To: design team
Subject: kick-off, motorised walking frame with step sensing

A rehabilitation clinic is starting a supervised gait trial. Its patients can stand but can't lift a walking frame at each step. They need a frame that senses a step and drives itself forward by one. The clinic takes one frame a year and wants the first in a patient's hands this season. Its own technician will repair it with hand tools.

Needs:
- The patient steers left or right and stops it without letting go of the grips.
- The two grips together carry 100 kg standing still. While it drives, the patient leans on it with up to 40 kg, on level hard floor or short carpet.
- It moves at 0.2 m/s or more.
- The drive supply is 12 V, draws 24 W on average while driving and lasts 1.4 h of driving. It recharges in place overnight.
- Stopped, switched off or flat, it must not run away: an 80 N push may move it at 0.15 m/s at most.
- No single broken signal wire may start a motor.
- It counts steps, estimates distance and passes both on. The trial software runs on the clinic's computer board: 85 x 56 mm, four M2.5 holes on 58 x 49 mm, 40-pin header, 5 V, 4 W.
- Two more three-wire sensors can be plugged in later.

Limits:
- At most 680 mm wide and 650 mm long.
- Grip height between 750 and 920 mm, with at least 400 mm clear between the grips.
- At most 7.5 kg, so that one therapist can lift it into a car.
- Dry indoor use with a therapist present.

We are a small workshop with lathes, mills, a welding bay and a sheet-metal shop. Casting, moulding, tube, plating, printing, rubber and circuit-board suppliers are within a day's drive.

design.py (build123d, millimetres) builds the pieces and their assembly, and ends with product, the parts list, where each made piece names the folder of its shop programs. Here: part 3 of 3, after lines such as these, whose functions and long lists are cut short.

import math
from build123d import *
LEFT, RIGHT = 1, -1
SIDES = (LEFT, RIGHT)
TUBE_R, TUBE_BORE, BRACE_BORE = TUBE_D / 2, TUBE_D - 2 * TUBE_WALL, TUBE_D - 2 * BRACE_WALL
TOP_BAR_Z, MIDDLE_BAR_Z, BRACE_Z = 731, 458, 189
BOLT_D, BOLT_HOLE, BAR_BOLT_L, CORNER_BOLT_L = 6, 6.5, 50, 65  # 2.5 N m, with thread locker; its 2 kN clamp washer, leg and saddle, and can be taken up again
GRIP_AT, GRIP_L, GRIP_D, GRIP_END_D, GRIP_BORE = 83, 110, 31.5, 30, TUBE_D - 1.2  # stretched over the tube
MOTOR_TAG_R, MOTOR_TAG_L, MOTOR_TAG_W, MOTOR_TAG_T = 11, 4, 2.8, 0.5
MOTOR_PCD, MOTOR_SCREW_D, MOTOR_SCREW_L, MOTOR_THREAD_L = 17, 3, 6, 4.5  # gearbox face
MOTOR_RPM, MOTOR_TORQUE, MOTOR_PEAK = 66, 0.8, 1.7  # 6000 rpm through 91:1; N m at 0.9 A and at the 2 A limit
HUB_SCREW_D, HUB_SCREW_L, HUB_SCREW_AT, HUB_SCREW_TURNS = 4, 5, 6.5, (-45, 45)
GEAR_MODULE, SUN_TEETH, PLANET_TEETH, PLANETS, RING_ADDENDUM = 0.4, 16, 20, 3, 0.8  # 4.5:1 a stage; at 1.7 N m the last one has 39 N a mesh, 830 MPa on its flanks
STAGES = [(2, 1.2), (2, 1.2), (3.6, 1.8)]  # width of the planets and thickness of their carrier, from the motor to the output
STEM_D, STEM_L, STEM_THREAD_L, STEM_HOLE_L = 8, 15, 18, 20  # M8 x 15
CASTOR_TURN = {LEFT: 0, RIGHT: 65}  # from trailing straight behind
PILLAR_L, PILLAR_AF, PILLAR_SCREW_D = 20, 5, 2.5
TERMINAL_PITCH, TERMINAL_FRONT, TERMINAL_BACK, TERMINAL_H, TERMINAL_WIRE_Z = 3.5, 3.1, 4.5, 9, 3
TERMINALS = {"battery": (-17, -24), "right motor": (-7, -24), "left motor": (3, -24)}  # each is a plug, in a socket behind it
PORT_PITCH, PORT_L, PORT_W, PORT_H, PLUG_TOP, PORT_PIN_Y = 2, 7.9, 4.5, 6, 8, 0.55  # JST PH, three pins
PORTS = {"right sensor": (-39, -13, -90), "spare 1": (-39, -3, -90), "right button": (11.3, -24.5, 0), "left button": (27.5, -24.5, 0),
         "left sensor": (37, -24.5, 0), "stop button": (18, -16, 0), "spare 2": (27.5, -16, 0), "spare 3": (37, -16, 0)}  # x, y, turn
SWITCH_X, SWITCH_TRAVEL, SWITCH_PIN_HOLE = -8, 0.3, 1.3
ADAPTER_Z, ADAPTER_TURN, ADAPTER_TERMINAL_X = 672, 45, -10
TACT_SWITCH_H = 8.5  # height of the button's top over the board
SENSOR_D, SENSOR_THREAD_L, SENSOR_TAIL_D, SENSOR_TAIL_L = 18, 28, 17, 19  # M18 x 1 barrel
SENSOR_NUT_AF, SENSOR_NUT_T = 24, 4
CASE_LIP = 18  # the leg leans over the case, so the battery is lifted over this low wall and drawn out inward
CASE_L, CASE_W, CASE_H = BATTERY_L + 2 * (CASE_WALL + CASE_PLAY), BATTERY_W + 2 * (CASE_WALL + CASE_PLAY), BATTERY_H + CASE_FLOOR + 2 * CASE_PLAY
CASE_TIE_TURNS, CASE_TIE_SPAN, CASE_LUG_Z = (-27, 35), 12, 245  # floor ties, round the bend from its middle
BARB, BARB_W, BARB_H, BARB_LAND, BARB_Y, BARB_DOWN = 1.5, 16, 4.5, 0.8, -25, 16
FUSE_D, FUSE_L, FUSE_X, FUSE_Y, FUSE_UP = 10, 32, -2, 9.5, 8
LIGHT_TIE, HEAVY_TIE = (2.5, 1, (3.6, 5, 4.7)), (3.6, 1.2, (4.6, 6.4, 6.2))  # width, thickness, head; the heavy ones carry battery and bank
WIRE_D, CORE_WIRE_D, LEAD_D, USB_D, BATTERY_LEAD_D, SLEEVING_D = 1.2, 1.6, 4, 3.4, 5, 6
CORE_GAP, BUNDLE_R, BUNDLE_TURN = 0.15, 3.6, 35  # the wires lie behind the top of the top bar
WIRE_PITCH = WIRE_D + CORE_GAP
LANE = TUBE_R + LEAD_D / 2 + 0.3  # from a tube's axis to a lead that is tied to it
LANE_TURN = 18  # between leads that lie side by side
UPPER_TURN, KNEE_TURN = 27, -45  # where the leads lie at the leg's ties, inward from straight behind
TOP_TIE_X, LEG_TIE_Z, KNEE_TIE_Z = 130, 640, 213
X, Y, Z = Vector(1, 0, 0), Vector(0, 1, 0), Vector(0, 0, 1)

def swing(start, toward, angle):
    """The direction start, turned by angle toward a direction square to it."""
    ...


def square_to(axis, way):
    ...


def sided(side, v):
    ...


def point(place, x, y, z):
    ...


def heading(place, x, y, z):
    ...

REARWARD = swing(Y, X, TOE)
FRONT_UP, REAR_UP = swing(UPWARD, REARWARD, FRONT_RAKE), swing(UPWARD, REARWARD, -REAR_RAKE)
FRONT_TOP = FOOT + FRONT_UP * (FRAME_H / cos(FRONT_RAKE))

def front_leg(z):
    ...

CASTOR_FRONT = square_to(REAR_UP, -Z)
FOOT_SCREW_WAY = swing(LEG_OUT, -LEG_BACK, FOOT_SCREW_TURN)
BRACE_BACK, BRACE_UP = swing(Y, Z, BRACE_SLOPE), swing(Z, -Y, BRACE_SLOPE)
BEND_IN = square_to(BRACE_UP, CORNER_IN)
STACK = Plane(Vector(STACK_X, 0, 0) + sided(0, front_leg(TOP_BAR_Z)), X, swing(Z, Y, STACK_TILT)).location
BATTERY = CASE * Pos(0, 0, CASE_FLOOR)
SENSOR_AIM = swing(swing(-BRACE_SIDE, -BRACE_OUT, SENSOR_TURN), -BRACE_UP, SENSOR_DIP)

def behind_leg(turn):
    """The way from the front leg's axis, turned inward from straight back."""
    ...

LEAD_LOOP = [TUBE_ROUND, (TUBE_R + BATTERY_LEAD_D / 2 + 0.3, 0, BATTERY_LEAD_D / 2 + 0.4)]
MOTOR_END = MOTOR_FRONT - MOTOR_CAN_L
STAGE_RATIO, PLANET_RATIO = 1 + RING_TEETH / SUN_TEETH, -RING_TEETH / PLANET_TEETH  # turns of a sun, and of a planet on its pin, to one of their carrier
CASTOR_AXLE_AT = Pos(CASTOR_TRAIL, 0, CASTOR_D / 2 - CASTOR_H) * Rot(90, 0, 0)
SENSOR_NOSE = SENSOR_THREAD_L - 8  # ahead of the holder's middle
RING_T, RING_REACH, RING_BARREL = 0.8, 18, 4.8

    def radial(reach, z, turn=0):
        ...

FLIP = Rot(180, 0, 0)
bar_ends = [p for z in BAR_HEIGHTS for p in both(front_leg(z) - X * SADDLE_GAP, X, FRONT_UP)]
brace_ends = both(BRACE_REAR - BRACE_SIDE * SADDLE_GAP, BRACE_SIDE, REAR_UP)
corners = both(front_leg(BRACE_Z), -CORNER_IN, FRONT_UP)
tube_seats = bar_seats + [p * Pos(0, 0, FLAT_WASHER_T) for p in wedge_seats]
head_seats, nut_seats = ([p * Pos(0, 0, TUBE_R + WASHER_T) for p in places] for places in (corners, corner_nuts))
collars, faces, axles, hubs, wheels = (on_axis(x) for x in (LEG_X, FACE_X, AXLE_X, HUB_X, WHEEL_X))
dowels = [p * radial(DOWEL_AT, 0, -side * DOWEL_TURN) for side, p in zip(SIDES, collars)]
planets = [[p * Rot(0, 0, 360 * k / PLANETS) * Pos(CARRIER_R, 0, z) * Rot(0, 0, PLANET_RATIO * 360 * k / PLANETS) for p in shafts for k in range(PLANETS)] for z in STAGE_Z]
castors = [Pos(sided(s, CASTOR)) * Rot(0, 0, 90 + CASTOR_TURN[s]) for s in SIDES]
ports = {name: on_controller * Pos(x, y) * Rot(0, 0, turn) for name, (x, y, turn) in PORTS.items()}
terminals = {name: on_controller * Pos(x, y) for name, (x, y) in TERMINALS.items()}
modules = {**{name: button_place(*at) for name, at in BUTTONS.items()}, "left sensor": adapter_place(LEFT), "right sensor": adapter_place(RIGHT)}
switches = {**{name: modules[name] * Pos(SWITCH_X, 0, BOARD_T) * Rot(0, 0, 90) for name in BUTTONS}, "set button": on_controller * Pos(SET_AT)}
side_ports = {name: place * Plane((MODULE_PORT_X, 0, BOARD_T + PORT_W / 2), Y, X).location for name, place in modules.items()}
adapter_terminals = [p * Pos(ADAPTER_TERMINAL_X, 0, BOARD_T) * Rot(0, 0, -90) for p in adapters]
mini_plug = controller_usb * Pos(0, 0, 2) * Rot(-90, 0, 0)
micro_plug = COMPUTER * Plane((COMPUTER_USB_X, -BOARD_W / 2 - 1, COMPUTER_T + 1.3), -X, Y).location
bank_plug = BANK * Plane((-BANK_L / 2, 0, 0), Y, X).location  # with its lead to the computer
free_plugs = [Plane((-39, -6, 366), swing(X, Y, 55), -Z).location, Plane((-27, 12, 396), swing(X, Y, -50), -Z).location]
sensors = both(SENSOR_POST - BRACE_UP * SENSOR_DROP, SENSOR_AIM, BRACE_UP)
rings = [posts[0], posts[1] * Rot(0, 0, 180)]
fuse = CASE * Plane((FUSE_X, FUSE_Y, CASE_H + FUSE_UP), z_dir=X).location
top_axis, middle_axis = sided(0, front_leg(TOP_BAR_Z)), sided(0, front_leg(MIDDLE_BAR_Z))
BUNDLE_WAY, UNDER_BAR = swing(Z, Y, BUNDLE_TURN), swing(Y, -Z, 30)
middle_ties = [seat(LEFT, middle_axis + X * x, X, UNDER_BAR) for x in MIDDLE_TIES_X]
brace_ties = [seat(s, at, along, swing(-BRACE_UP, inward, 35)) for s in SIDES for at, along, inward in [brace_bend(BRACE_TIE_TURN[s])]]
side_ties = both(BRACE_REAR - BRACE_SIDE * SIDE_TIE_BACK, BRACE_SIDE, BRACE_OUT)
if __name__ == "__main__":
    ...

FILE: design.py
    def station(given):
        """A point on a cable's way, with its direction and the step to the next core where these are given."""
        if isinstance(given, tuple) and isinstance(given[0], Vector):
            return (*given, None)[:3]
        return Vector(given), None, None

    def cores(d, colours, *way):
        """Wires that run side by side."""
        stations, through = [station(given) for given in way], [[] for _ in colours]
        for k, (at, along, across) in enumerate(stations):
            if along is None:
                along = (at - stations[k - 1][0]).normalized() + (stations[k + 1][0] - at).normalized()
            if across is None:
                across = square_to(along.normalized(), Y + Z) * (d + CORE_GAP)
            for n, points in enumerate(through):
                points.append(["frame", list(at + across * (n - (len(colours) - 1) / 2)), list(along.normalized())])
        return [{"d": d, "finish": f"{colour} plastic", "through": points} for colour, points in zip(colours, through)]

    def lead(d, *way):
        return cores(d, ["black"], *way)

    def out_of(place, z=PLUG_TOP - 1):
        return point(place, 0, 0, z), heading(place, 0, 0, 1), heading(place, PORT_PITCH, 0, 0) * PORT_PITCH

    def into(place, z=PLUG_TOP - 1):
        at, along, across = out_of(place, z)
        return at, -along, across

    def clamped(place, out=0):
        return point(place, 0, -out, TERMINAL_WIRE_Z), heading(place, 0, 1, 0), heading(place, 1, 0, 0) * TERMINAL_PITCH

    def in_bundle(side, row):
        return top_axis + X * (side * TOP_TIE_X) + BUNDLE_WAY * (TUBE_R + BUNDLE_R + (row - 1.5) * WIRE_PITCH), X * -side, BUNDLE_WAY.cross(X) * WIRE_PITCH

    def on_leg(side, z, turn, off=0, way=1):
        return sided(side, front_leg(z) + behind_leg(turn) * (LANE + off)), sided(side, FRONT_UP * way)

    def in_tie(place, way=1):
        return point(place, LEAD_LOOP[1][0], 0, 0), heading(place, 0, 0, way)

    def on_battery(x, y, z, *along):
        return (point(BATTERY, x, y, z), heading(BATTERY, *along)) if along else point(BATTERY, x, y, z)

    def in_ring(place, way):
        return point(place, RING_REACH - 4, 0, RING_BARREL / 2), heading(place, way, 0, 0)

    def sensor_lead(side, sensor, tie):
        tail, tail_way = sided(side, point(sensor, 0, 0, SENSOR_NOSE - SENSOR_THREAD_L - SENSOR_TAIL_L)), -SENSOR_AIM
        end = on_leg(side, LEG_TIE_Z - 8, UPPER_TURN + LANE_TURN), on_leg(side, LEG_TIE_Z + 3, UPPER_TURN + LANE_TURN)
        return lead(LEAD_D, (sided(side, tail), sided(side, tail_way)), (sided(side, tail + Vector(8.5, 3.5, 1)), sided(side, X)), (sided(side, tail + Vector(21, -9, 5)), Vector(0, -1, 0.35)),
                    sided(side, (285, 310, 200)), in_tie(tie, -1), sided(side, (268, 195, 180)), sided(side, (267, 130, 166)), sided(side, (263, 68, 176)),
                    on_leg(side, KNEE_TIE_Z, KNEE_TURN + LANE_TURN * (side == RIGHT)), on_leg(side, CASE_LUG_Z, KNEE_TURN + LANE_TURN * (side == RIGHT)),
                    on_leg(side, 350, -16, 1), on_leg(side, MIDDLE_BAR_Z, 8, 1), on_leg(side, 550, 60, 2), *end)

    def climb(side):
        return on_leg(side, MIDDLE_BAR_Z, -10, 1), on_leg(side, 550, 42, 2), on_leg(side, LEG_TIE_Z - 8, UPPER_TURN), on_leg(side, LEG_TIE_Z + 3, UPPER_TURN)

    def motor_tails(side, face, sheath_end):
        return cores(CORE_WIRE_D, ["blue", "brown"], (*sheath_end, Y * CORE_WIRE_D), (point(face, 0, 0, MOTOR_END - MOTOR_TAG_L), X * side, Y * 2 * MOTOR_TAG_R))

    def sensor_tails(side, terminal):
        return cores(WIRE_D, ["blue", "black", "brown"], (*on_leg(side, LEG_TIE_Z + 3, UPPER_TURN + LANE_TURN), heading(terminal, 1, 0, 0) * WIRE_D), clamped(terminal, TERMINAL_FRONT), clamped(terminal))

    def motor_wires(side, *way):
        return cores(WIRE_D, ["red", "black"], (*on_leg(side, LEG_TIE_Z + 3, UPPER_TURN), X * WIRE_PITCH), on_leg(side, ADAPTER_Z, -8, 4), *way)

    sheath_ends = {LEFT: (Vector(178, 0, 50), Vector(1, 0, -0.5)), RIGHT: (Vector(-186, 0, 64), -Z)}
    battery_lead_top, battery_lead_end = (Vector(-15, 52, 760), Vector(-0.1, -0.3, -1)), on_battery(38, 14, 106, -0.8, 0, -1)
    sleeving_top, sleeving_end = (Vector(-16, 48, 746), battery_lead_top[1]), (Vector(-19, 42, 708), Vector(0, -0.2, -1))
    y_lead = point(mini_plug, 0, 0, -23), heading(mini_plug, 0, 0, -1)
    BUTTON_WIRES, SENSOR_WIRES = ["red", "yellow", "black"], ["red", "white", "black"]

    # Rails
    #   12 V, 4 A at most: battery > 5 A fuse > battery lead, 2 x 0.75 mm2 > battery plug > Q1, which blocks a reversed battery > bridges U2 and U3, each limited to 2 A.
    #   14.4 V, 0.8 A: charger > charge socket > resettable fuse and diode > battery; its plug opens the brake relay's coil circuit.
    #   5 V, 0.3 A: converter U4, started by the main switch and cut off under 10.7 V; feeds the microcontroller U1, which reads the battery and warns first, and the eight ports.
    #   5 V, 2.1 A: power bank > angled USB lead > computer, which talks to U1 through the header and a buffer that passes no current back.
    # Left motor: U3 > resettable fuse > brake relay > left motor plug > wire pair > lead down the left leg, soldered to the tags. Right motor: the same from U2.
    # Stop: the relay is held in by a latch, which the stop button, a broken stop wire, a hung program or loss of 5 V clears, and only the set button, on the controller board itself, sets again.
    # Load: the grips bear 100 kg standing. Driving, the rated 40 N move a user who leans with 40 kg on level carpet; U1 reads both motor currents and ends a stall.
    # Step sensors: three-core lead > adapter board > three wires > ports AN0 (right) and AN4 (left); high is a leg, and any broken wire reads as none.
    # Buttons: three wires each > ports AN2 (right), AN3 (left) and AN5 (stop); low is pressed, as any broken wire reads, and only ever halts a motor. The USB Y-lead programs U1; a TVS array at its socket clamps both data lines.
    # Where a lead parts into wires, its cores run on, or are spliced under sleeving
    cables = [
        *lead(BATTERY_LEAD_D, battery_lead_top, sleeving_top), *cores(SLEEVING_D, ["grey"], sleeving_top, sleeving_end),
        *lead(BATTERY_LEAD_D, sleeving_end, (-16, 30, 648), (-2, 30, 583), (9, 30, 520), (0, 26, 470), (-9, 27, 430), (8, 35, 401), (42, 45, 407), (72, 56, 436),
              in_tie(middle_ties[1]), in_tie(middle_ties[2]), (Vector(239, 77, 429), Vector(0.3, 0.5, -1)), (237, 89, 390), (231, 96, 342), battery_lead_end),
        *cores(CORE_WIRE_D, ["red", "blue"], (battery_lead_top[0], -battery_lead_top[1], X * CORE_WIRE_D), (Vector(-13, 58, 780), Vector(0, 0.5, 1), X * 3), clamped(terminals["battery"], 6), clamped(terminals["battery"])),
        *cores(CORE_WIRE_D, ["blue"], battery_lead_end, on_battery(18, 26, 97), on_battery(-10, 30, 89), in_ring(rings[0], -1)),
        *cores(CORE_WIRE_D, ["red"], battery_lead_end, on_battery(20, FUSE_Y - 11, 98), on_battery(-18, FUSE_Y - 16, 94, -1, 0, 0), on_battery(-29, FUSE_Y - 8, 94, 0, 1, 0), into(fuse * FLIP, FUSE_L / 2 + 3), into(fuse * FLIP, FUSE_L / 2)),
        *cores(CORE_WIRE_D, ["red"], out_of(fuse, FUSE_L / 2), out_of(fuse, FUSE_L / 2 + 3), in_ring(rings[1], -1)),
        *lead(USB_D, (point(micro_plug, 0, -13, -4), heading(micro_plug, 0, -1, 0)), (-33, 46, 726), (-48, 62, 710), (-80, 88, 718), (top_axis - X * TOP_TIE_X + Y * LANE, -X), (-195, 98, 728), (-228, 99, 700),
              on_leg(RIGHT, LEG_TIE_Z + 12, UPPER_TURN - LANE_TURN, 1, -1), on_leg(RIGHT, LEG_TIE_Z, UPPER_TURN - LANE_TURN, 0, -1), on_leg(RIGHT, 560, 25, 7, -1), (-222, 70, 470),
              (Vector(-220, 69, 433), -Z), (Vector(-222, 48, 412), -Y), (point(bank_plug, 0, -11, -2.5), heading(bank_plug, 0, 1, 0))),
        *lead(USB_D, y_lead, (-31, 25, 786), (-36, -4, 748), (-25, -12, 705), (-16, -12, 668), (-30, -24, 635), (-40, -32, 600), (-37, -28, 560), (-27, -6, 510), (-36, -6, 472), (-43, -10, 432), into(free_plugs[0] * FLIP, 28)),
        *lead(USB_D, y_lead, (-28, 27, 785), (-26, 2, 745), (-11, 0, 709), (-5, -7, 682), (-13, -20, 647), (-26, -28, 610), (-31, -25, 566), (-24, -18, 525), (-27, 8, 462), into(free_plugs[1] * FLIP, 28)),
        *lead(LEAD_D, (sheath_ends[LEFT][0], -sheath_ends[LEFT][1]), (153, 0, 74), (140, 0, 110), (141, 5, 152), in_tie(brace_ties[0]), (205, 26, 166), (240, 42, 167), (268, 42, 192), (278, 44, 256), (262, 54, 335), *climb(LEFT)),
        *lead(LEAD_D, (sheath_ends[RIGHT][0], Z), (-187, 1, 100), (-182, 7, 146), in_tie(brace_ties[1]), (-222, 38, 168), (-244, 40, 172), on_leg(RIGHT, KNEE_TIE_Z - 6, KNEE_TURN), on_leg(RIGHT, 290, -70, 4), *climb(RIGHT)),
        *[c for side, face in zip(SIDES, faces) for c in motor_tails(side, face, sheath_ends[side])],

        *motor_wires(LEFT, (228, 104, 735), (216, 102, 771), (190, 96, 763), in_bundle(LEFT, 0), (95, 88, 755), (68, 82, 786), (35, 70, 797), (Vector(12, 63, 792), Vector(-1, 0.3, -0.4)), clamped(terminals["left motor"], 5), clamped(terminals["left motor"])),
        *motor_wires(RIGHT, (-232, 106, 735), (-222, 106, 756), (-200, 98, 749), in_bundle(RIGHT, 0), (-98, 96, 738), (-78, 92, 716), (-52, 66, 701), (-26, 50, 714), (-8, 50, 750), (Vector(-3, 57, 780), Vector(0, 0.5, 1), X * 2),
                     clamped(terminals["right motor"], 6), clamped(terminals["right motor"])),
        *[c for side, sensor, tie, terminal in zip(SIDES, sensors, side_ties, adapter_terminals) for c in sensor_lead(side, sensor, tie) + sensor_tails(side, terminal)],
        *cores(WIRE_D, SENSOR_WIRES, out_of(side_ports["left sensor"]), (223, 102, 735), (220, 108, 774), (199, 105, 786), (166, 95, 764), in_bundle(LEFT, 1), (100, 92, 759), (76, 92, 786), (53, 91, 796), into(ports["left sensor"])),
        *cores(WIRE_D, SENSOR_WIRES, out_of(side_ports["right sensor"]), (-219, 99, 722), (-190, 96, 746), in_bundle(RIGHT, 1), (-90, 96, 748), (-60, 98, 765), (-43, 100, 785), into(ports["right sensor"])),
        *cores(WIRE_D, BUTTON_WIRES, out_of(side_ports["left button"]), (220, 122, 819), (203, 110, 792), (176, 98, 767), in_bundle(LEFT, 2), (102, 90, 761), (79, 91, 791), (56, 93, 806), (37, 91, 799), into(ports["left button"])),
        *cores(WIRE_D, BUTTON_WIRES, out_of(side_ports["right button"]), (-216, 121, 818), (-200, 111, 797), (-180, 100, 768), (-158, 91, 750), in_bundle(RIGHT, 3), (-90, 86, 754), (-58, 83, 780), (-27, 80, 793), (3, 84, 796), into(ports["right button"])),
        *cores(WIRE_D, BUTTON_WIRES, out_of(side_ports["stop button"]), (-255, 122, 803), (-244, 120, 780), (-222, 112, 766), (-180, 94, 750), in_bundle(RIGHT, 2), (-88, 91, 751), (-53, 87, 775), (-27, 85, 788), (9, 93, 792), into(ports["stop button"])),
    ]

    def named(piece, *numbers):
        return [f"{piece}-{n}" for n in numbers]

    def pair(piece, n):
        """The two copies of a piece that belong to side n."""
        return named(piece, 2 * n - 1, 2 * n)

    def made(material, finish, *names):
        return {name: {"folder": name.lower().replace(" ", "_"), "material": material, "finish": finish} for name in names}

    def bought(name, sold_as, material, finish, grams, **more):
        return {name: {"bought": sold_as, "material": material, "finish": finish, "grams": grams, **more}}

    def ties(colour, size, length, *names):
        newtons, grams = (80, 0.5) if size == LIGHT_TIE else (180, 1)
        return {name: {"bought": f"cable tie {size[0]} x {length}, nylon, {newtons} N", "material": "pa66", "finish": f"{colour} plastic", "grams": grams, "flexible": True} for name in names}

    def thread(male, d, pitch, start, end):
        return {"male": male, "d": d, "pitch": pitch, "from": start, "to": end}

    def put(names, way=None, travel=30):
        names = [names] if isinstance(names, str) else names
        return {"put": names, "from": list(way), "travel": travel} if way else {"put": names}

    def each(names, places, way=1, travel=30):
        """Copies that come in along their own z, or against it."""
        return [put(name, heading(place, 0, 0, way), travel) for name, place in zip(names, places)]

    def tube_group(name, tube, inserts, saddles, ends, *more):
        return {"group": name, "steps": [put(tube), *each(inserts, ends), *each(saddles, ends), *more]}

    def bolt_steps(bolt, place, *washers):
        """A bolt goes in with its washers on it."""
        return [{"group": bolt.lower(), "steps": [put(bolt), *each(washers, [place] * len(washers), -1, 70)]}, put(f"@{bolt.lower()}", heading(place, 0, 0, 1), 75)]

    def bar_bolt(n):
        return bolt_steps(f"Tube bolt-{n}", tube_seats[n - 1], f"Curved washer-{n}")

    def brace_bolts(n):
        return [*bolt_steps(f"Tube bolt-{n + 4}", tube_seats[n + 3], f"Flat washer-{n}", f"Wedge washer-{n}"),
                *bolt_steps(f"Corner bolt-{n}", head_seats[n - 1], f"Curved washer-{n + 4}"), *each([f"Curved washer-{n + 6}", f"Lock nut-{n}"], [nut_seats[n - 1]] * 2)]

    def castor_steps(n, side):
        return [{"group": f"castor {n}", "steps": [put(f"Castor socket-{n}"), put([f"Castor {p}-{n}" for p in ("head", "fork", "wheel")], -Z)]},
                put(f"@castor {n}", sided(side, -REAR_UP), 60), put(f"Foot screw-{n + 2}", sided(side, CASTOR_FRONT))]

    def planets_of(n, stage):
        """The planets of one stage on side n, with their places."""
        piece, before = ("Output planet", 0) if stage == 2 else ("Planet gear", 2 * PLANETS * stage)
        return [(f"{piece}-{before + k + 1}", planets[stage][k]) for k in range(PLANETS * (n - 1), PLANETS * n)]

    def drive_steps(n, side):
        out = X * side
        gear_motor = [*[f"{p}-{n}" for p in ("Gearbox", "Motor can", "End cap", "Output bush", "Winding", *TRAIN)], *[c for p in ("Magnet", "Motor tag", "Brush", "Motor bush") for c in pair(p, n)],
                      *[planet for stage in range(len(STAGES)) for planet, _ in planets_of(n, stage)]]
        return [{"group": f"axle {n}", "steps": [put(f"Axle-{n}"), put([f"Inner ring-{n}", f"Outer ring-{n}"], -out), put([f"Wheel inner ring-{n}", f"Wheel outer ring-{n}"], out, 50)]},
                {"group": f"motor {n}", "steps": [put(gear_motor), put(f"Motor plate-{n}", out), put(pair("Motor screw", n), out)]},
                {"group": f"wheel {n}", "steps": [put([f"Wheel core-{n}", f"Tyre-{n}"]), put(f"Hub-{n}", -out)]},
                {"group": f"drive {n}", "steps": [put(f"Collar-{n}"), put(f"Collar boss-{n}", -Y), *each([f"Spigot dowel-{n}", f"Spigot-{n}"], [dowels[n - 1]] * 2),
                                                  put(f"@axle {n}", out, 40), put(f"Circlip-{n}", out, 40), put(f"@motor {n}", -out, 50), put(f"Collar screw-{n}", -Y), put(f"Axle set screw-{n}", Y),
                                                  put(f"@wheel {n}", out, 40), put(f"Wheel cap-{n}", out), put(f"Wheel screw-{n}", out),
                                                  *each(pair("Hub set screw", n), [hubs[n - 1] * radial(0, 0, t) for t in HUB_SCREW_TURNS])]},
                put(f"@drive {n}", sided(side, -FRONT_UP), 60), put(f"Foot pin-{n}", sided(side, -FOOT_SCREW_WAY)), put(f"Foot screw-{n}", sided(side, FOOT_SCREW_WAY))]

    def module_steps(n, name):
        up = heading(modules[name], 0, 0, 1)
        board, part = (f"Button board-{n}", [f"Switch body-{n}", f"Switch button-{n}"]) if n <= 3 else (f"Adapter board-{n - 3}", [f"Sensor terminal-{n - 3}", f"Sensor clamps-{n - 3}"])
        return [{"group": name, "steps": [put(board), put(part, up), put(f"Side socket-{n}", up), put(module_seats[n - 1], -up)]}, put(f"@{name}", up)]

    def sensor_steps(n, name):
        aim = heading(sensors[n - 1], 0, 0, 1)
        return [{"group": f"sensor {n}", "steps": [put([f"Sensor barrel-{n}", f"Sensor tail-{n}"]), put(f"Sensor nut-{2 * n}", aim, 40), put(name, aim, 40), put(f"Sensor nut-{2 * n - 1}", aim)]},
                put(f"@sensor {n}", -BRACE_UP)]

    BOTH = list(zip((1, 2), SIDES, ("left", "right")))
    FRAMES, HOLDERS = ["Left side frame-1", "Right side frame-1"], ["Left sensor holder-1", "Right sensor holder-1"]
    TRAIN = ("Armature", "First carrier", "Second carrier", "Motor shaft")
    GEAR_JOINTS = ("armature", "first carrier", "second carrier", "drive")
    PLANET_JOINTS = [  # name, the carrier's body and joint, side, stage, copy, place
        (f"{name} planet {stage + 1}{letter}", f"{name} {(*GEAR_JOINTS[1:-1], 'wheel')[stage]}", f"{name} {GEAR_JOINTS[stage + 1]}", n, stage, *planet)
        for n, _, name in BOTH for stage in range(len(STAGES)) for letter, planet in zip("abc", planets_of(n, stage))]
    POWER_SOCKETS, POWER_PLUGS = ([f"{name.capitalize()} {part}" for name in TERMINALS] for part in ("socket", "terminal"))
    STACK_UP = heading(STACK, 0, 0, 1)
    module_boards = named("Button board", 1, 2, 3) + named("Adapter board", 1, 2)
    module_seats = named("Button seat", 1, 2) + ["Stop seat-1"] + named("Adapter seat", 1, 2)
    on_top, underneath = ["USB socket-1", "Switch body-4", *named("Port socket", *range(1, 9)), *[f"{socket}-1" for socket in POWER_SOCKETS]], ["Header socket-1", "Brake relay-1", "Charge socket-1"]
    tied = {  # each tie and what it is drawn round
        **{f"Wire tie-{n}": ["Top bar-1"] for n in (1, 2)},
        **{f"Leg tie-{n}": [FRAMES[n > 1]] for n in (1, 2, 3)},
        **{tie: ["Middle bar-1"] for tie in ("Lead tie-1", "Yellow tie-1", "Yellow tie-2")},
        **{tie: ["Brace-1"] for tie in named("Lead tie", 2, 3) + named("White tie", 1, 2)},
        **{f"Bank tie-{n}": ["Middle bar-1", "Power bank-1"] for n in (1, 2)},
        **{f"Holder tie-{n}": ["Brace-1", HOLDERS[n > 2]] for n in (1, 2, 3, 4)},
        **{f"Cradle tie-{n}": ["Top bar-1", "Board cradle-1"] for n in (1, 2)},
        **{f"Case tie-{n}": ["Brace-1", "Battery case-1"] for n in (1, 2)},
        "Left button tie-1": [FRAMES[0], "Button board-1"], "Right button tie-1": [FRAMES[1], "Button board-2", "Button board-3"], "Battery tie-1": [FRAMES[0], "Battery case-1"]}

    def tying(*kinds):
        return [{"put": [tie], "in_place": "tied"} for tie in tied if tie.rpartition("-")[0] in kinds]

    GEARMOTOR = f"planetary gear motor, 520 can, 28 mm gearbox with hardened gears, 12 V, {STAGE_RATIO ** len(STAGES):.0f}:1, {MOTOR_RPM} rpm, {MOTOR_TORQUE} N m at 0.9 A"
    SKATE_WHEEL, CASTOR_NAME = "skate wheel 80 x 22, polyurethane on an aluminium core with 608 seats", "swivel castor 50 x 18, nylon wheel, stem M8 x 15, 70 kg"
    PI, SENSOR, CELLS = "Raspberry Pi 3 B single-board computer, 5 V 4 W, with memory card", "infrared proximity sensor E18-D80NK, M18 x 1, 5 V 25 mA", "sealed lead-acid motorcycle battery 12 V 4 Ah"
    SWITCH, USB_A = "tactile switch 12 x 12 x 8.5, through-hole, 2.6 N", "USB plug, USB-A, moulded on the Y-lead, 2 A"
    TERMINAL_2, TERMINAL_3 = "plug-in terminal block, 2 poles, 3.5 mm, keyed, 1.5 mm2, 8 A", "terminal block, 3 poles, pcb 3.5 mm, 1.5 mm2, 10 A"
    USER_KG, STRIDE, STEER = 100, 300, 20
    GEAR_STEEL = "case-hardening steel 16MnCr5"

    product = {
        "name": "Motorised walking frame with step sensing",
        "yearly": 1,
        "pieces": {
            **made("aluminium 6061-T6", "aluminium", "Left side frame", "Right side frame", "Top bar", "Middle bar", "Brace", "Hub", "Wheel cap"),
            **made("free-cutting steel 11SMnPb30", "zinc steel", "Tube insert", "Brace insert", "Castor socket"),
            **made("free-cutting steel 11SMnPb30", "steel", "Motor plate"),
            **made("mild steel S235", "#80703f steel", "Spigot", "Collar", "Collar boss"),  # zinc-plated after brazing, olive-passivated; the collar's bore is masked, and greased at assembly
            **made("alloy steel 42CrMo4", "steel", "Axle"),
            **made("PA12", "#7f847b plastic", "Bar saddle", "Brace saddle", "Left corner saddle", "Right corner saddle", "Wedge washer"),
            **made("PA12", "black plastic", "Board cradle", "Button seat", "Stop seat", "Adapter seat", "Left sensor holder", "Right sensor holder", "Battery case", "Battery lid"),
            **made("foam", "black foam", "Foam pad"),
            **made("FR4", "#14401f plastic", "Controller board"), **made("FR4", "black plastic", "Button board"), **made("FR4", "green plastic", "Adapter board"),
            "Tube bolt": {"bought": f"ISO4017 M6x{BAR_BOLT_L}"}, "Corner bolt": {"bought": f"ISO4017 M6x{CORNER_BOLT_L}"}, "Lock nut": {"bought": "ISO7040 M6"}, "Spigot dowel": {"bought": "ISO2338 4x8"},
            "Foot screw": {"bought": "ISO7045 M4x8"}, "Collar screw": {"bought": "ISO4762 M5x8", "finish": "zinc steel"}, "Motor screw": {"bought": "ISO7380 M3x6"}, "Wheel screw": {"bought": "ISO10642 M5x16"},
            "Axle set screw": {"bought": "ISO4026 M4x5"}, "Hub set screw": {"bought": "ISO4026 M4x5", "finish": "blackened steel"},
            "Cradle screw": {"bought": "ISO7045 M2.5x12"}, "Board screw": {"bought": "ISO7045 M2.5x6"}, "Post screw": {"bought": "ISO7045 M5x8"},
            "Inner ring": {"bought": "BEARING 6901"}, "Outer ring": {"bought": "BEARING 6901"}, "Wheel inner ring": {"bought": "BEARING 6001"}, "Wheel outer ring": {"bought": "BEARING 6001"},
            **bought("Grip", "walking frame hand grip for 1 inch tube, 110 long, with thumb horn", "rubber EPDM", "#77746c rubber", 37),
            **bought("Flat washer", "large or penny washer ISO7093 M6, 18 x 1.6, zinc steel", "zinc steel", "zinc steel", 2.8),
            **bought("Foot pin", "slotted spring pin ISO 8752 5 x 8, heavy duty, 17.54 kN", "spring steel", "steel", 0.75),
            **bought("Curved washer", "saddle washer 6.5 x 16 for 25 mm tube", "zinc steel", "zinc steel", 2),
            **bought("Circlip", "bore circlip DIN 472 28 x 1.2, groove 29.4 x 1.3", "spring steel", "blackened spring steel", 1.8, flexible=True),
            **bought("Gearbox", GEARMOTOR, "zinc steel", "#b9a85a steel", 56, threads=[thread(False, MOTOR_SCREW_D, 0.5, [0, s * MOTOR_PCD / 2, 0], [0, s * MOTOR_PCD / 2, -MOTOR_THREAD_L]) for s in (-1, 1)]),
            **bought("Motor can", GEARMOTOR, "zinc steel", "#d9cd8c steel", 22), **bought("Magnet", GEARMOTOR, "ferrite", "#3a3a3c plastic", 6.5), **bought("Brush", GEARMOTOR, "carbon", "black plastic", 0.1),
            **bought("End cap", GEARMOTOR, "PA66", "#3b3526 plastic", 1.7), **bought("Motor tag", GEARMOTOR, "brass", "tin", 0.1),
            **bought("Armature", GEARMOTOR, "electrical steel M400-50A", "steel", 15), **bought("Winding", GEARMOTOR, "copper", "copper", 8),
            **bought("Motor bush", GEARMOTOR, "sintered bronze", "bronze", 0.22), **bought("Output bush", GEARMOTOR, "sintered bronze", "bronze", 1.6),
            **bought("Planet gear", GEARMOTOR, GEAR_STEEL, "steel", 0.65), **bought("Output planet", GEARMOTOR, GEAR_STEEL, "steel", 1.2),
            **bought("First carrier", GEARMOTOR, GEAR_STEEL, "steel", 3.7), **bought("Second carrier", GEARMOTOR, GEAR_STEEL, "steel", 4.1), **bought("Motor shaft", GEARMOTOR, GEAR_STEEL, "steel", 9.7),
            **bought("Wheel core", SKATE_WHEEL, "aluminium", "aluminium", 38), **bought("Tyre", SKATE_WHEEL, "polyurethane rubber", "#4a3a14 rubber", 72),
            **bought("Castor head", CASTOR_NAME, "zinc steel", "zinc steel", 34, threads=[thread(True, STEM_D, 1.25, [0, 0, 0], [0, 0, STEM_L])]),
            **bought("Castor fork", CASTOR_NAME, "zinc steel", "zinc steel", 52), **bought("Castor wheel", CASTOR_NAME, "PA6", "#e6e0cc plastic", 31),
            **bought("Computer board", PI, "FR4", "#1d6b35 plastic", 18), **bought("Computer ports", PI, "tinned steel", "tin", 18), **bought("Computer parts", PI, "PBT", "black plastic", 7),
            **bought("Pillar", "hexagon standoff M2.5 x 20, female-female, 5 across flats, brass", "brass", "nickel", 2.8,
                     threads=[thread(False, PILLAR_SCREW_D, 0.45, [0, 0, z], [0, 0, PILLAR_L / 2]) for z in (0, PILLAR_L)]),
            **bought("Header socket", "pin socket 2 x 20, 2.54 mm, extra tall, 3 A", "PBT", "black plastic", 6),
            **bought("USB socket", "USB mini-B board socket, 1 A", "tinned steel", "tin", 0.7),
            **bought("Port socket", "JST PH board socket, 3 pins, top entry, 2 A", "PA66", "white plastic", 0.2),
            **bought("Side socket", "JST PH board socket, 3 pins, side entry, 2 A", "PA66", "white plastic", 0.2),
            **bought("Port plug", "JST PH crimp plug, 3 pins, keyed, 2 A", "PA66", "white plastic", 0.2),
            **bought("Brake relay", "relay G2RL-2, two changeover contacts 8 A, coil 12 V 0.4 W", "PBT", "black plastic", 12),
            **bought("Charge socket", "DC board socket 5.5 x 2.1 with break contact, 2.5 A", "PBT", "black plastic", 1.5),
            **{name: entry for socket in POWER_SOCKETS for name, entry in bought(socket, "board socket for a plug-in terminal block, 2 poles, 3.5 mm, keyed, 8 A", "PA66", "#58b070 plastic", 0.6).items()},
            **{name: entry for plug in POWER_PLUGS for name, entry in bought(plug, TERMINAL_2, "PA66", "#58b070 plastic", 0.8).items()},
            **bought("Power clamps", TERMINAL_2, "brass", "nickel", 0.5),
            **bought("Sensor terminal", TERMINAL_3, "PA66", "#2f9a4a plastic", 0.7), **bought("Sensor clamps", TERMINAL_3, "brass", "nickel", 0.8),
            **bought("Switch body", SWITCH, "pa6", "black plastic", 0.85), **bought("Switch button", SWITCH, "pom", "black plastic", 0.283),
            **bought("Sensor barrel", SENSOR, "ABS", "black plastic", 10, threads=[thread(True, SENSOR_D, 1, [0, 0, SENSOR_NOSE], [0, 0, SENSOR_NOSE - SENSOR_THREAD_L])]),
            **bought("Sensor tail", SENSOR, "ABS", "#f0a818 plastic", 7),
            **bought("Sensor nut", "plastic lock nut M18 x 1", "ABS", "black plastic", 1, threads=[thread(False, SENSOR_D, 1, [0, 0, 0], [0, 0, SENSOR_NUT_T])]),
            **bought("Battery", CELLS, "ABS", "black plastic", 1780), **bought("Battery post", CELLS, "lead", "tin", 7, threads=[thread(False, 5, 0.8, [0, 0, 0], [0, 0, -9])]),
            **bought("Ring terminal", "crimp ring terminal M5, 0.5-1.5 mm2", "copper, tinned", "tin", 0.8),
            **bought("Post boot", "terminal boot for an M5 ring terminal", "rubber EPDM", "black rubber", 0.7),
            **bought("Fuse holder", "in-line fuse holder with a 5 x 20 fuse, 5 A 32 V", "PA66", "#c9b58c plastic", 5),
            **bought("Power bank", "USB power bank 10000 mAh, 5 V 2.1 A, with cell protection and thermistor", "ABS", "black plastic", 240),
            **bought("Bank plug", "USB plug, USB-A, angled, low-profile, moulded on its lead, 2.4 A", "PVC", "black plastic", 3),
            **bought("Computer plug", "USB plug, micro-B, angled, moulded on its lead, 2.4 A", "PVC", "black plastic", 2.5),
            **bought("Controller plug", "USB plug, mini-B, moulded on the Y-lead, 1 A", "PVC", "black plastic", 3),
            **bought("Free plug grip", USB_A, "PVC", "black plastic", 4), **bought("Free plug shell", USB_A, "stainless steel 304", "nickel", 1.3),
            **ties("black", LIGHT_TIE, 160, "Wire tie", "Leg tie", "Lead tie"), **ties("white", LIGHT_TIE, 160, "White tie", "Holder tie"),
            **ties("yellow", LIGHT_TIE, 160, "Yellow tie", "Cradle tie", "Left button tie", "Right button tie"),
            **ties("black", HEAVY_TIE, 200, "Case tie"), **ties("white", HEAVY_TIE, 200, "Battery tie"), **ties("black", HEAVY_TIE, 300, "Bank tie")},
        "bodies": {
            "frame": FRAMES,
            **{f"{name} wheel": [f"{p}-{n}" for p in ("Motor shaft", "Axle", "Axle set screw", "Hub", "Wheel core", "Tyre", "Wheel cap", "Wheel screw", "Inner ring", "Wheel inner ring")] + pair("Hub set screw", n) for n, _, name in BOTH},
            **{f"{name} armature": [f"Armature-{n}", f"Winding-{n}"] for n, _, name in BOTH},
            **{f"{name} {gear.lower()}": [f"{gear}-{n}"] for n, _, name in BOTH for gear in TRAIN[1:-1]},
            **{name: [planet] for name, *_, planet, _ in PLANET_JOINTS},
            **{f"{name} castor fork": [f"Castor fork-{n}"] for n, _, name in BOTH},
            **{f"{name} castor wheel": [f"Castor wheel-{n}"] for n, _, name in BOTH},
            **{name: [f"Switch button-{n}"] for n, name in enumerate(switches, 1)}},
        "joins": [
            *[[f"Tube insert-{n}", tube, "press"] for n, tube in enumerate(["Top bar-1"] * 2 + ["Middle bar-1"] * 2, 1)],
            *[[f"Brace insert-{n}", "Brace-1", "press"] for n in (1, 2)],
            *[[f"{name.capitalize()} corner saddle-1", "Brace-1", "glue"] for _, _, name in BOTH],  # tacked on, so that it rides in with the brace
            *[[f"Grip-{n}", FRAMES[n - 1], "press"] for n in (1, 2)],  # rubber, slid on wet
            *[[f"{p}-{n}", f"Collar-{n}", "solder"] for p in ("Spigot", "Spigot dowel", "Collar boss") for n in (1, 2)],  # silver-brazed by torch, not soft-soldered
            *[[f"Foot pin-{n}", f"Spigot-{n}", "press"] for n in (1, 2)],
            *[[f"{ring}-{n}", f"Axle-{n}", "press"] for n in (1, 2) for ring in ("Inner ring", "Wheel inner ring")],  # the outer rings slide in
            *[[f"Hub-{n}", f"Wheel core-{n}", "press"] for n in (1, 2)],
            *[[part, "Controller board-1", "solder"] for part in on_top + underneath],
            *[[f"{plug}-1", f"{socket}-1", "press"] for plug, socket in zip(POWER_PLUGS, POWER_SOCKETS)],  # plugged in, held by their contacts
            *[[part, board, "solder"] for part, board in zip(named("Switch body", 1, 2, 3) + named("Sensor terminal", 1, 2), module_boards)],
            *[j for n, (name, board, board_bed) in enumerate(zip(modules, module_boards, module_seats), 1) for j in (
                [f"Side socket-{n}", board, "solder"], [board_bed, board, "glue"], [board_bed, FRAMES[not name.startswith("left")], "glue"],  # epoxy
                [f"Port plug-{n}", f"Side socket-{n}", "press"], [f"Port plug-{n + 5}", f"Port socket-{list(PORTS).index(name) + 1}", "press"])],  # plugged in, held by their contacts
            *[[part, "Computer board-1", "solder"] for part in ("Computer ports-1", "Computer parts-1")],
            ["Bank plug-1", "Power bank-1", "press"], ["Computer plug-1", "Computer ports-1", "press"], ["Controller plug-1", "USB socket-1", "press"],  # plugged in, held by their springs
            ["Foam pad-1", "Battery case-1", "glue"], ["Battery lid-1", "Battery case-1", "snap"], ["Fuse holder-1", "Battery lid-1", "snap"],
            ["Post boot-1", "Post screw-2", "press"],  # rubber, pushed on by hand
            *[[tie, held, "tie"] for tie, all_held in tied.items() for held in all_held]],  # cable ties, latched and cut flush, not knotted
        "joints": [
            *[j for n, side, name in BOTH for j in (
                {"name": f"{name} drive", "type": "hinge", "on": "frame", "moves": f"{name} wheel", "at": wheels[n - 1].position, "axis": X},
                *[{"name": f"{name} {gear}", "type": "hinge", "on": "frame", "moves": f"{name} {gear}", "at": faces[n - 1].position, "axis": X} for gear in GEAR_JOINTS[:-1]],
                {"name": f"{name} swivel", "type": "hinge", "on": "frame", "moves": f"{name} castor fork", "at": castors[n - 1].position, "axis": Z},
                {"name": f"{name} castor", "type": "hinge", "on": f"{name} castor fork", "moves": f"{name} castor wheel",
                 "at": (castors[n - 1] * CASTOR_AXLE_AT).position, "axis": heading(castors[n - 1], 0, -1, 0)})],
            *[{"name": name, "type": "hinge", "on": carrier, "moves": name, "at": place.position, "axis": X} for name, carrier, *_, place in PLANET_JOINTS],
            *[{"name": name, "type": "slide", "on": "frame", "moves": name, "at": point(place, 0, 0, TACT_SWITCH_H), "axis": heading(place, 0, 0, -1), "range": [0, SWITCH_TRAVEL]} for name, place in switches.items()]],
        "couples": [
            *[{"follows": f"{name} {GEAR_JOINTS[k]}", "drive": f"{name} {GEAR_JOINTS[k + 1]}", "ratio": STAGE_RATIO, "between": [f"{TRAIN[k]}-{n}", planets_of(n, k)[0][0]]}
              for n, _, name in BOTH for k in reversed(range(len(STAGES)))],
            *[{"follows": name, "drive": carrier, "ratio": PLANET_RATIO, "between": [planet, f"Gearbox-{n}"]} for name, _, carrier, n, _, planet, _ in PLANET_JOINTS]],
        "drives": [{"joint": f"{name} drive", "by": [f"Motor can-{n}", f"Armature-{n}"], "rated": MOTOR_TORQUE, "peak": MOTOR_PEAK, "speed": 6 * MOTOR_RPM, "brake": False} for n, _, name in BOTH],
        "rolls": {"along": [0, -1, 0], "wheels": [["left drive", "Tyre-1"], ["right drive", "Tyre-2"], ["left castor", "Castor wheel-1"], ["right castor", "Castor wheel-2"]]},
        "cables": cables,
        "order": [
            *[{"group": f"{name} side", "steps": [put(FRAMES[n - 1]), {"put": [f"Grip-{n}"], "along": FRAMES[n - 1]}]} for n, _, name in BOTH],
            tube_group("top bar", "Top bar-1", named("Tube insert", 1, 2), named("Bar saddle", 1, 2), bar_ends[:2]),
            tube_group("middle bar", "Middle bar-1", named("Tube insert", 3, 4), named("Bar saddle", 3, 4), bar_ends[2:]),
            tube_group("brace", "Brace-1", named("Brace insert", 1, 2), named("Brace saddle", 1, 2), brace_ends,
                       *each(["Left corner saddle-1", "Right corner saddle-1"], corners)),
            put("@right side"), put("@top bar", X), *bar_bolt(2), put("@middle bar", X), *bar_bolt(4), put("@left side", X), *bar_bolt(1), *bar_bolt(3),
            put("@brace", -Z, 200), *brace_bolts(1), *brace_bolts(2),  # each tube is bolted before the next is fetched
            *[step for n, side, _ in BOTH for step in castor_steps(n, side) + drive_steps(n, side)],
            {"group": "controller", "steps": [put("Controller board-1"), put([*on_top, "Switch button-4"], STACK_UP), put(underneath, -STACK_UP)]},
            {"group": "stack", "steps": [put("Board cradle-1"), put(["Computer board-1", "Computer ports-1", "Computer parts-1"], STACK_UP), put(named("Pillar", 1, 2, 3, 4), STACK_UP),
                                         put(named("Cradle screw", 1, 2, 3, 4), -STACK_UP), put("@controller", STACK_UP), put(named("Board screw", 1, 2, 3, 4), STACK_UP)]},
            put("@stack", STACK_UP), *tying("Cradle tie"),
            *[step for n, name in enumerate(modules, 1) for step in module_steps(n, name)], *tying("Left button tie", "Right button tie"),
            *[step for n in (1, 2) for step in sensor_steps(n, HOLDERS[n - 1])], *tying("Holder tie"),
            put("Power bank-1", -Y), *tying("Bank tie"),
            {"group": "case", "steps": [put("Battery case-1"), put("Foam pad-1", -BEND_IN)]}, put("@case", swing(BEND_IN, BRACE_UP, 20), 100), *tying("Case tie", "Battery tie"),
            *[{"put": names, "path": [list(BRACE_UP * (lift + 1)), list(BEND_IN * (CASE_W + 15))]}
              for names, lift in ((["Battery-1", "Battery post-1", "Battery post-2"], CASE_LIP), (["Battery lid-1"], BARB_DOWN + BARB_H))],
            *each(named("Port plug", *range(1, 11)), [*side_ports.values(), *[ports[name] for name in side_ports]], travel=15),
            *[put([f"{plug}-1", f"Power clamps-{n}"], heading(STACK, 0, -1, 0), 15) for n, plug in enumerate(POWER_PLUGS, 1)],
            *each(["Bank plug-1", "Computer plug-1", "Controller plug-1"], [bank_plug, micro_plug, mini_plug], -1, 15),
            *[put([f"Free plug grip-{n}", f"Free plug shell-{n}"], -Y) for n in (2, 1)],
            *tying("Wire tie", "Leg tie", "Lead tie", "Yellow tie", "White tie"),
            put("Fuse holder-1", BRACE_UP), put(named("Ring terminal", 1, 2), BRACE_UP), put(named("Post screw", 1, 2), BRACE_UP), put("Post boot-1", BRACE_UP)],
        "show": [
            {"move": {"roll": 60, "right swivel": -CASTOR_TURN[RIGHT]}, "seconds": 0.6},
            {"move": {"roll": STRIDE}, "seconds": 1.1},
            {"move": {"left button": SWITCH_TRAVEL}, "seconds": 0.3},
            {"move": {"roll": 1.5 * STRIDE, "left swivel": -STEER, "right swivel": -CASTOR_TURN[RIGHT] - STEER}, "seconds": 0.8},
            {"move": {"left button": 0, "right button": SWITCH_TRAVEL}, "seconds": 0.3},
            {"move": {"roll": 2 * STRIDE, "left swivel": 0, "right swivel": -CASTOR_TURN[RIGHT]}, "seconds": 0.8},
            {"move": {"right button": 0}, "seconds": 0.3},
            {"move": {"roll": 3 * STRIDE}, "seconds": 1.4},
            {"move": {"stop button": SWITCH_TRAVEL}, "seconds": 0.4},
            {"move": {"stop button": 0}, "seconds": 0.3},
            {"move": {"set button": SWITCH_TRAVEL}, "seconds": 0.3}],
        "tools": [{"on": f"Grip-{n}", "at": sided(side, FRONT_TOP + REARWARD * (GRIP_AT + GRIP_L / 2)), "payload_kg": USER_KG / 2} for n, side, _ in BOTH],
        "carries": [{"on": ["Grip-1", "Grip-2"], "newtons": 10 * USER_KG}],
        "spec": {"size": [609, 559, 843], "grams": 6000, "volts": 12, "watts": 24, "run_hours": 1.4,
                 "loads": [{"joint": f"{name} drive", "newton_metres": MOTOR_PEAK} for _, _, name in BOTH]}}
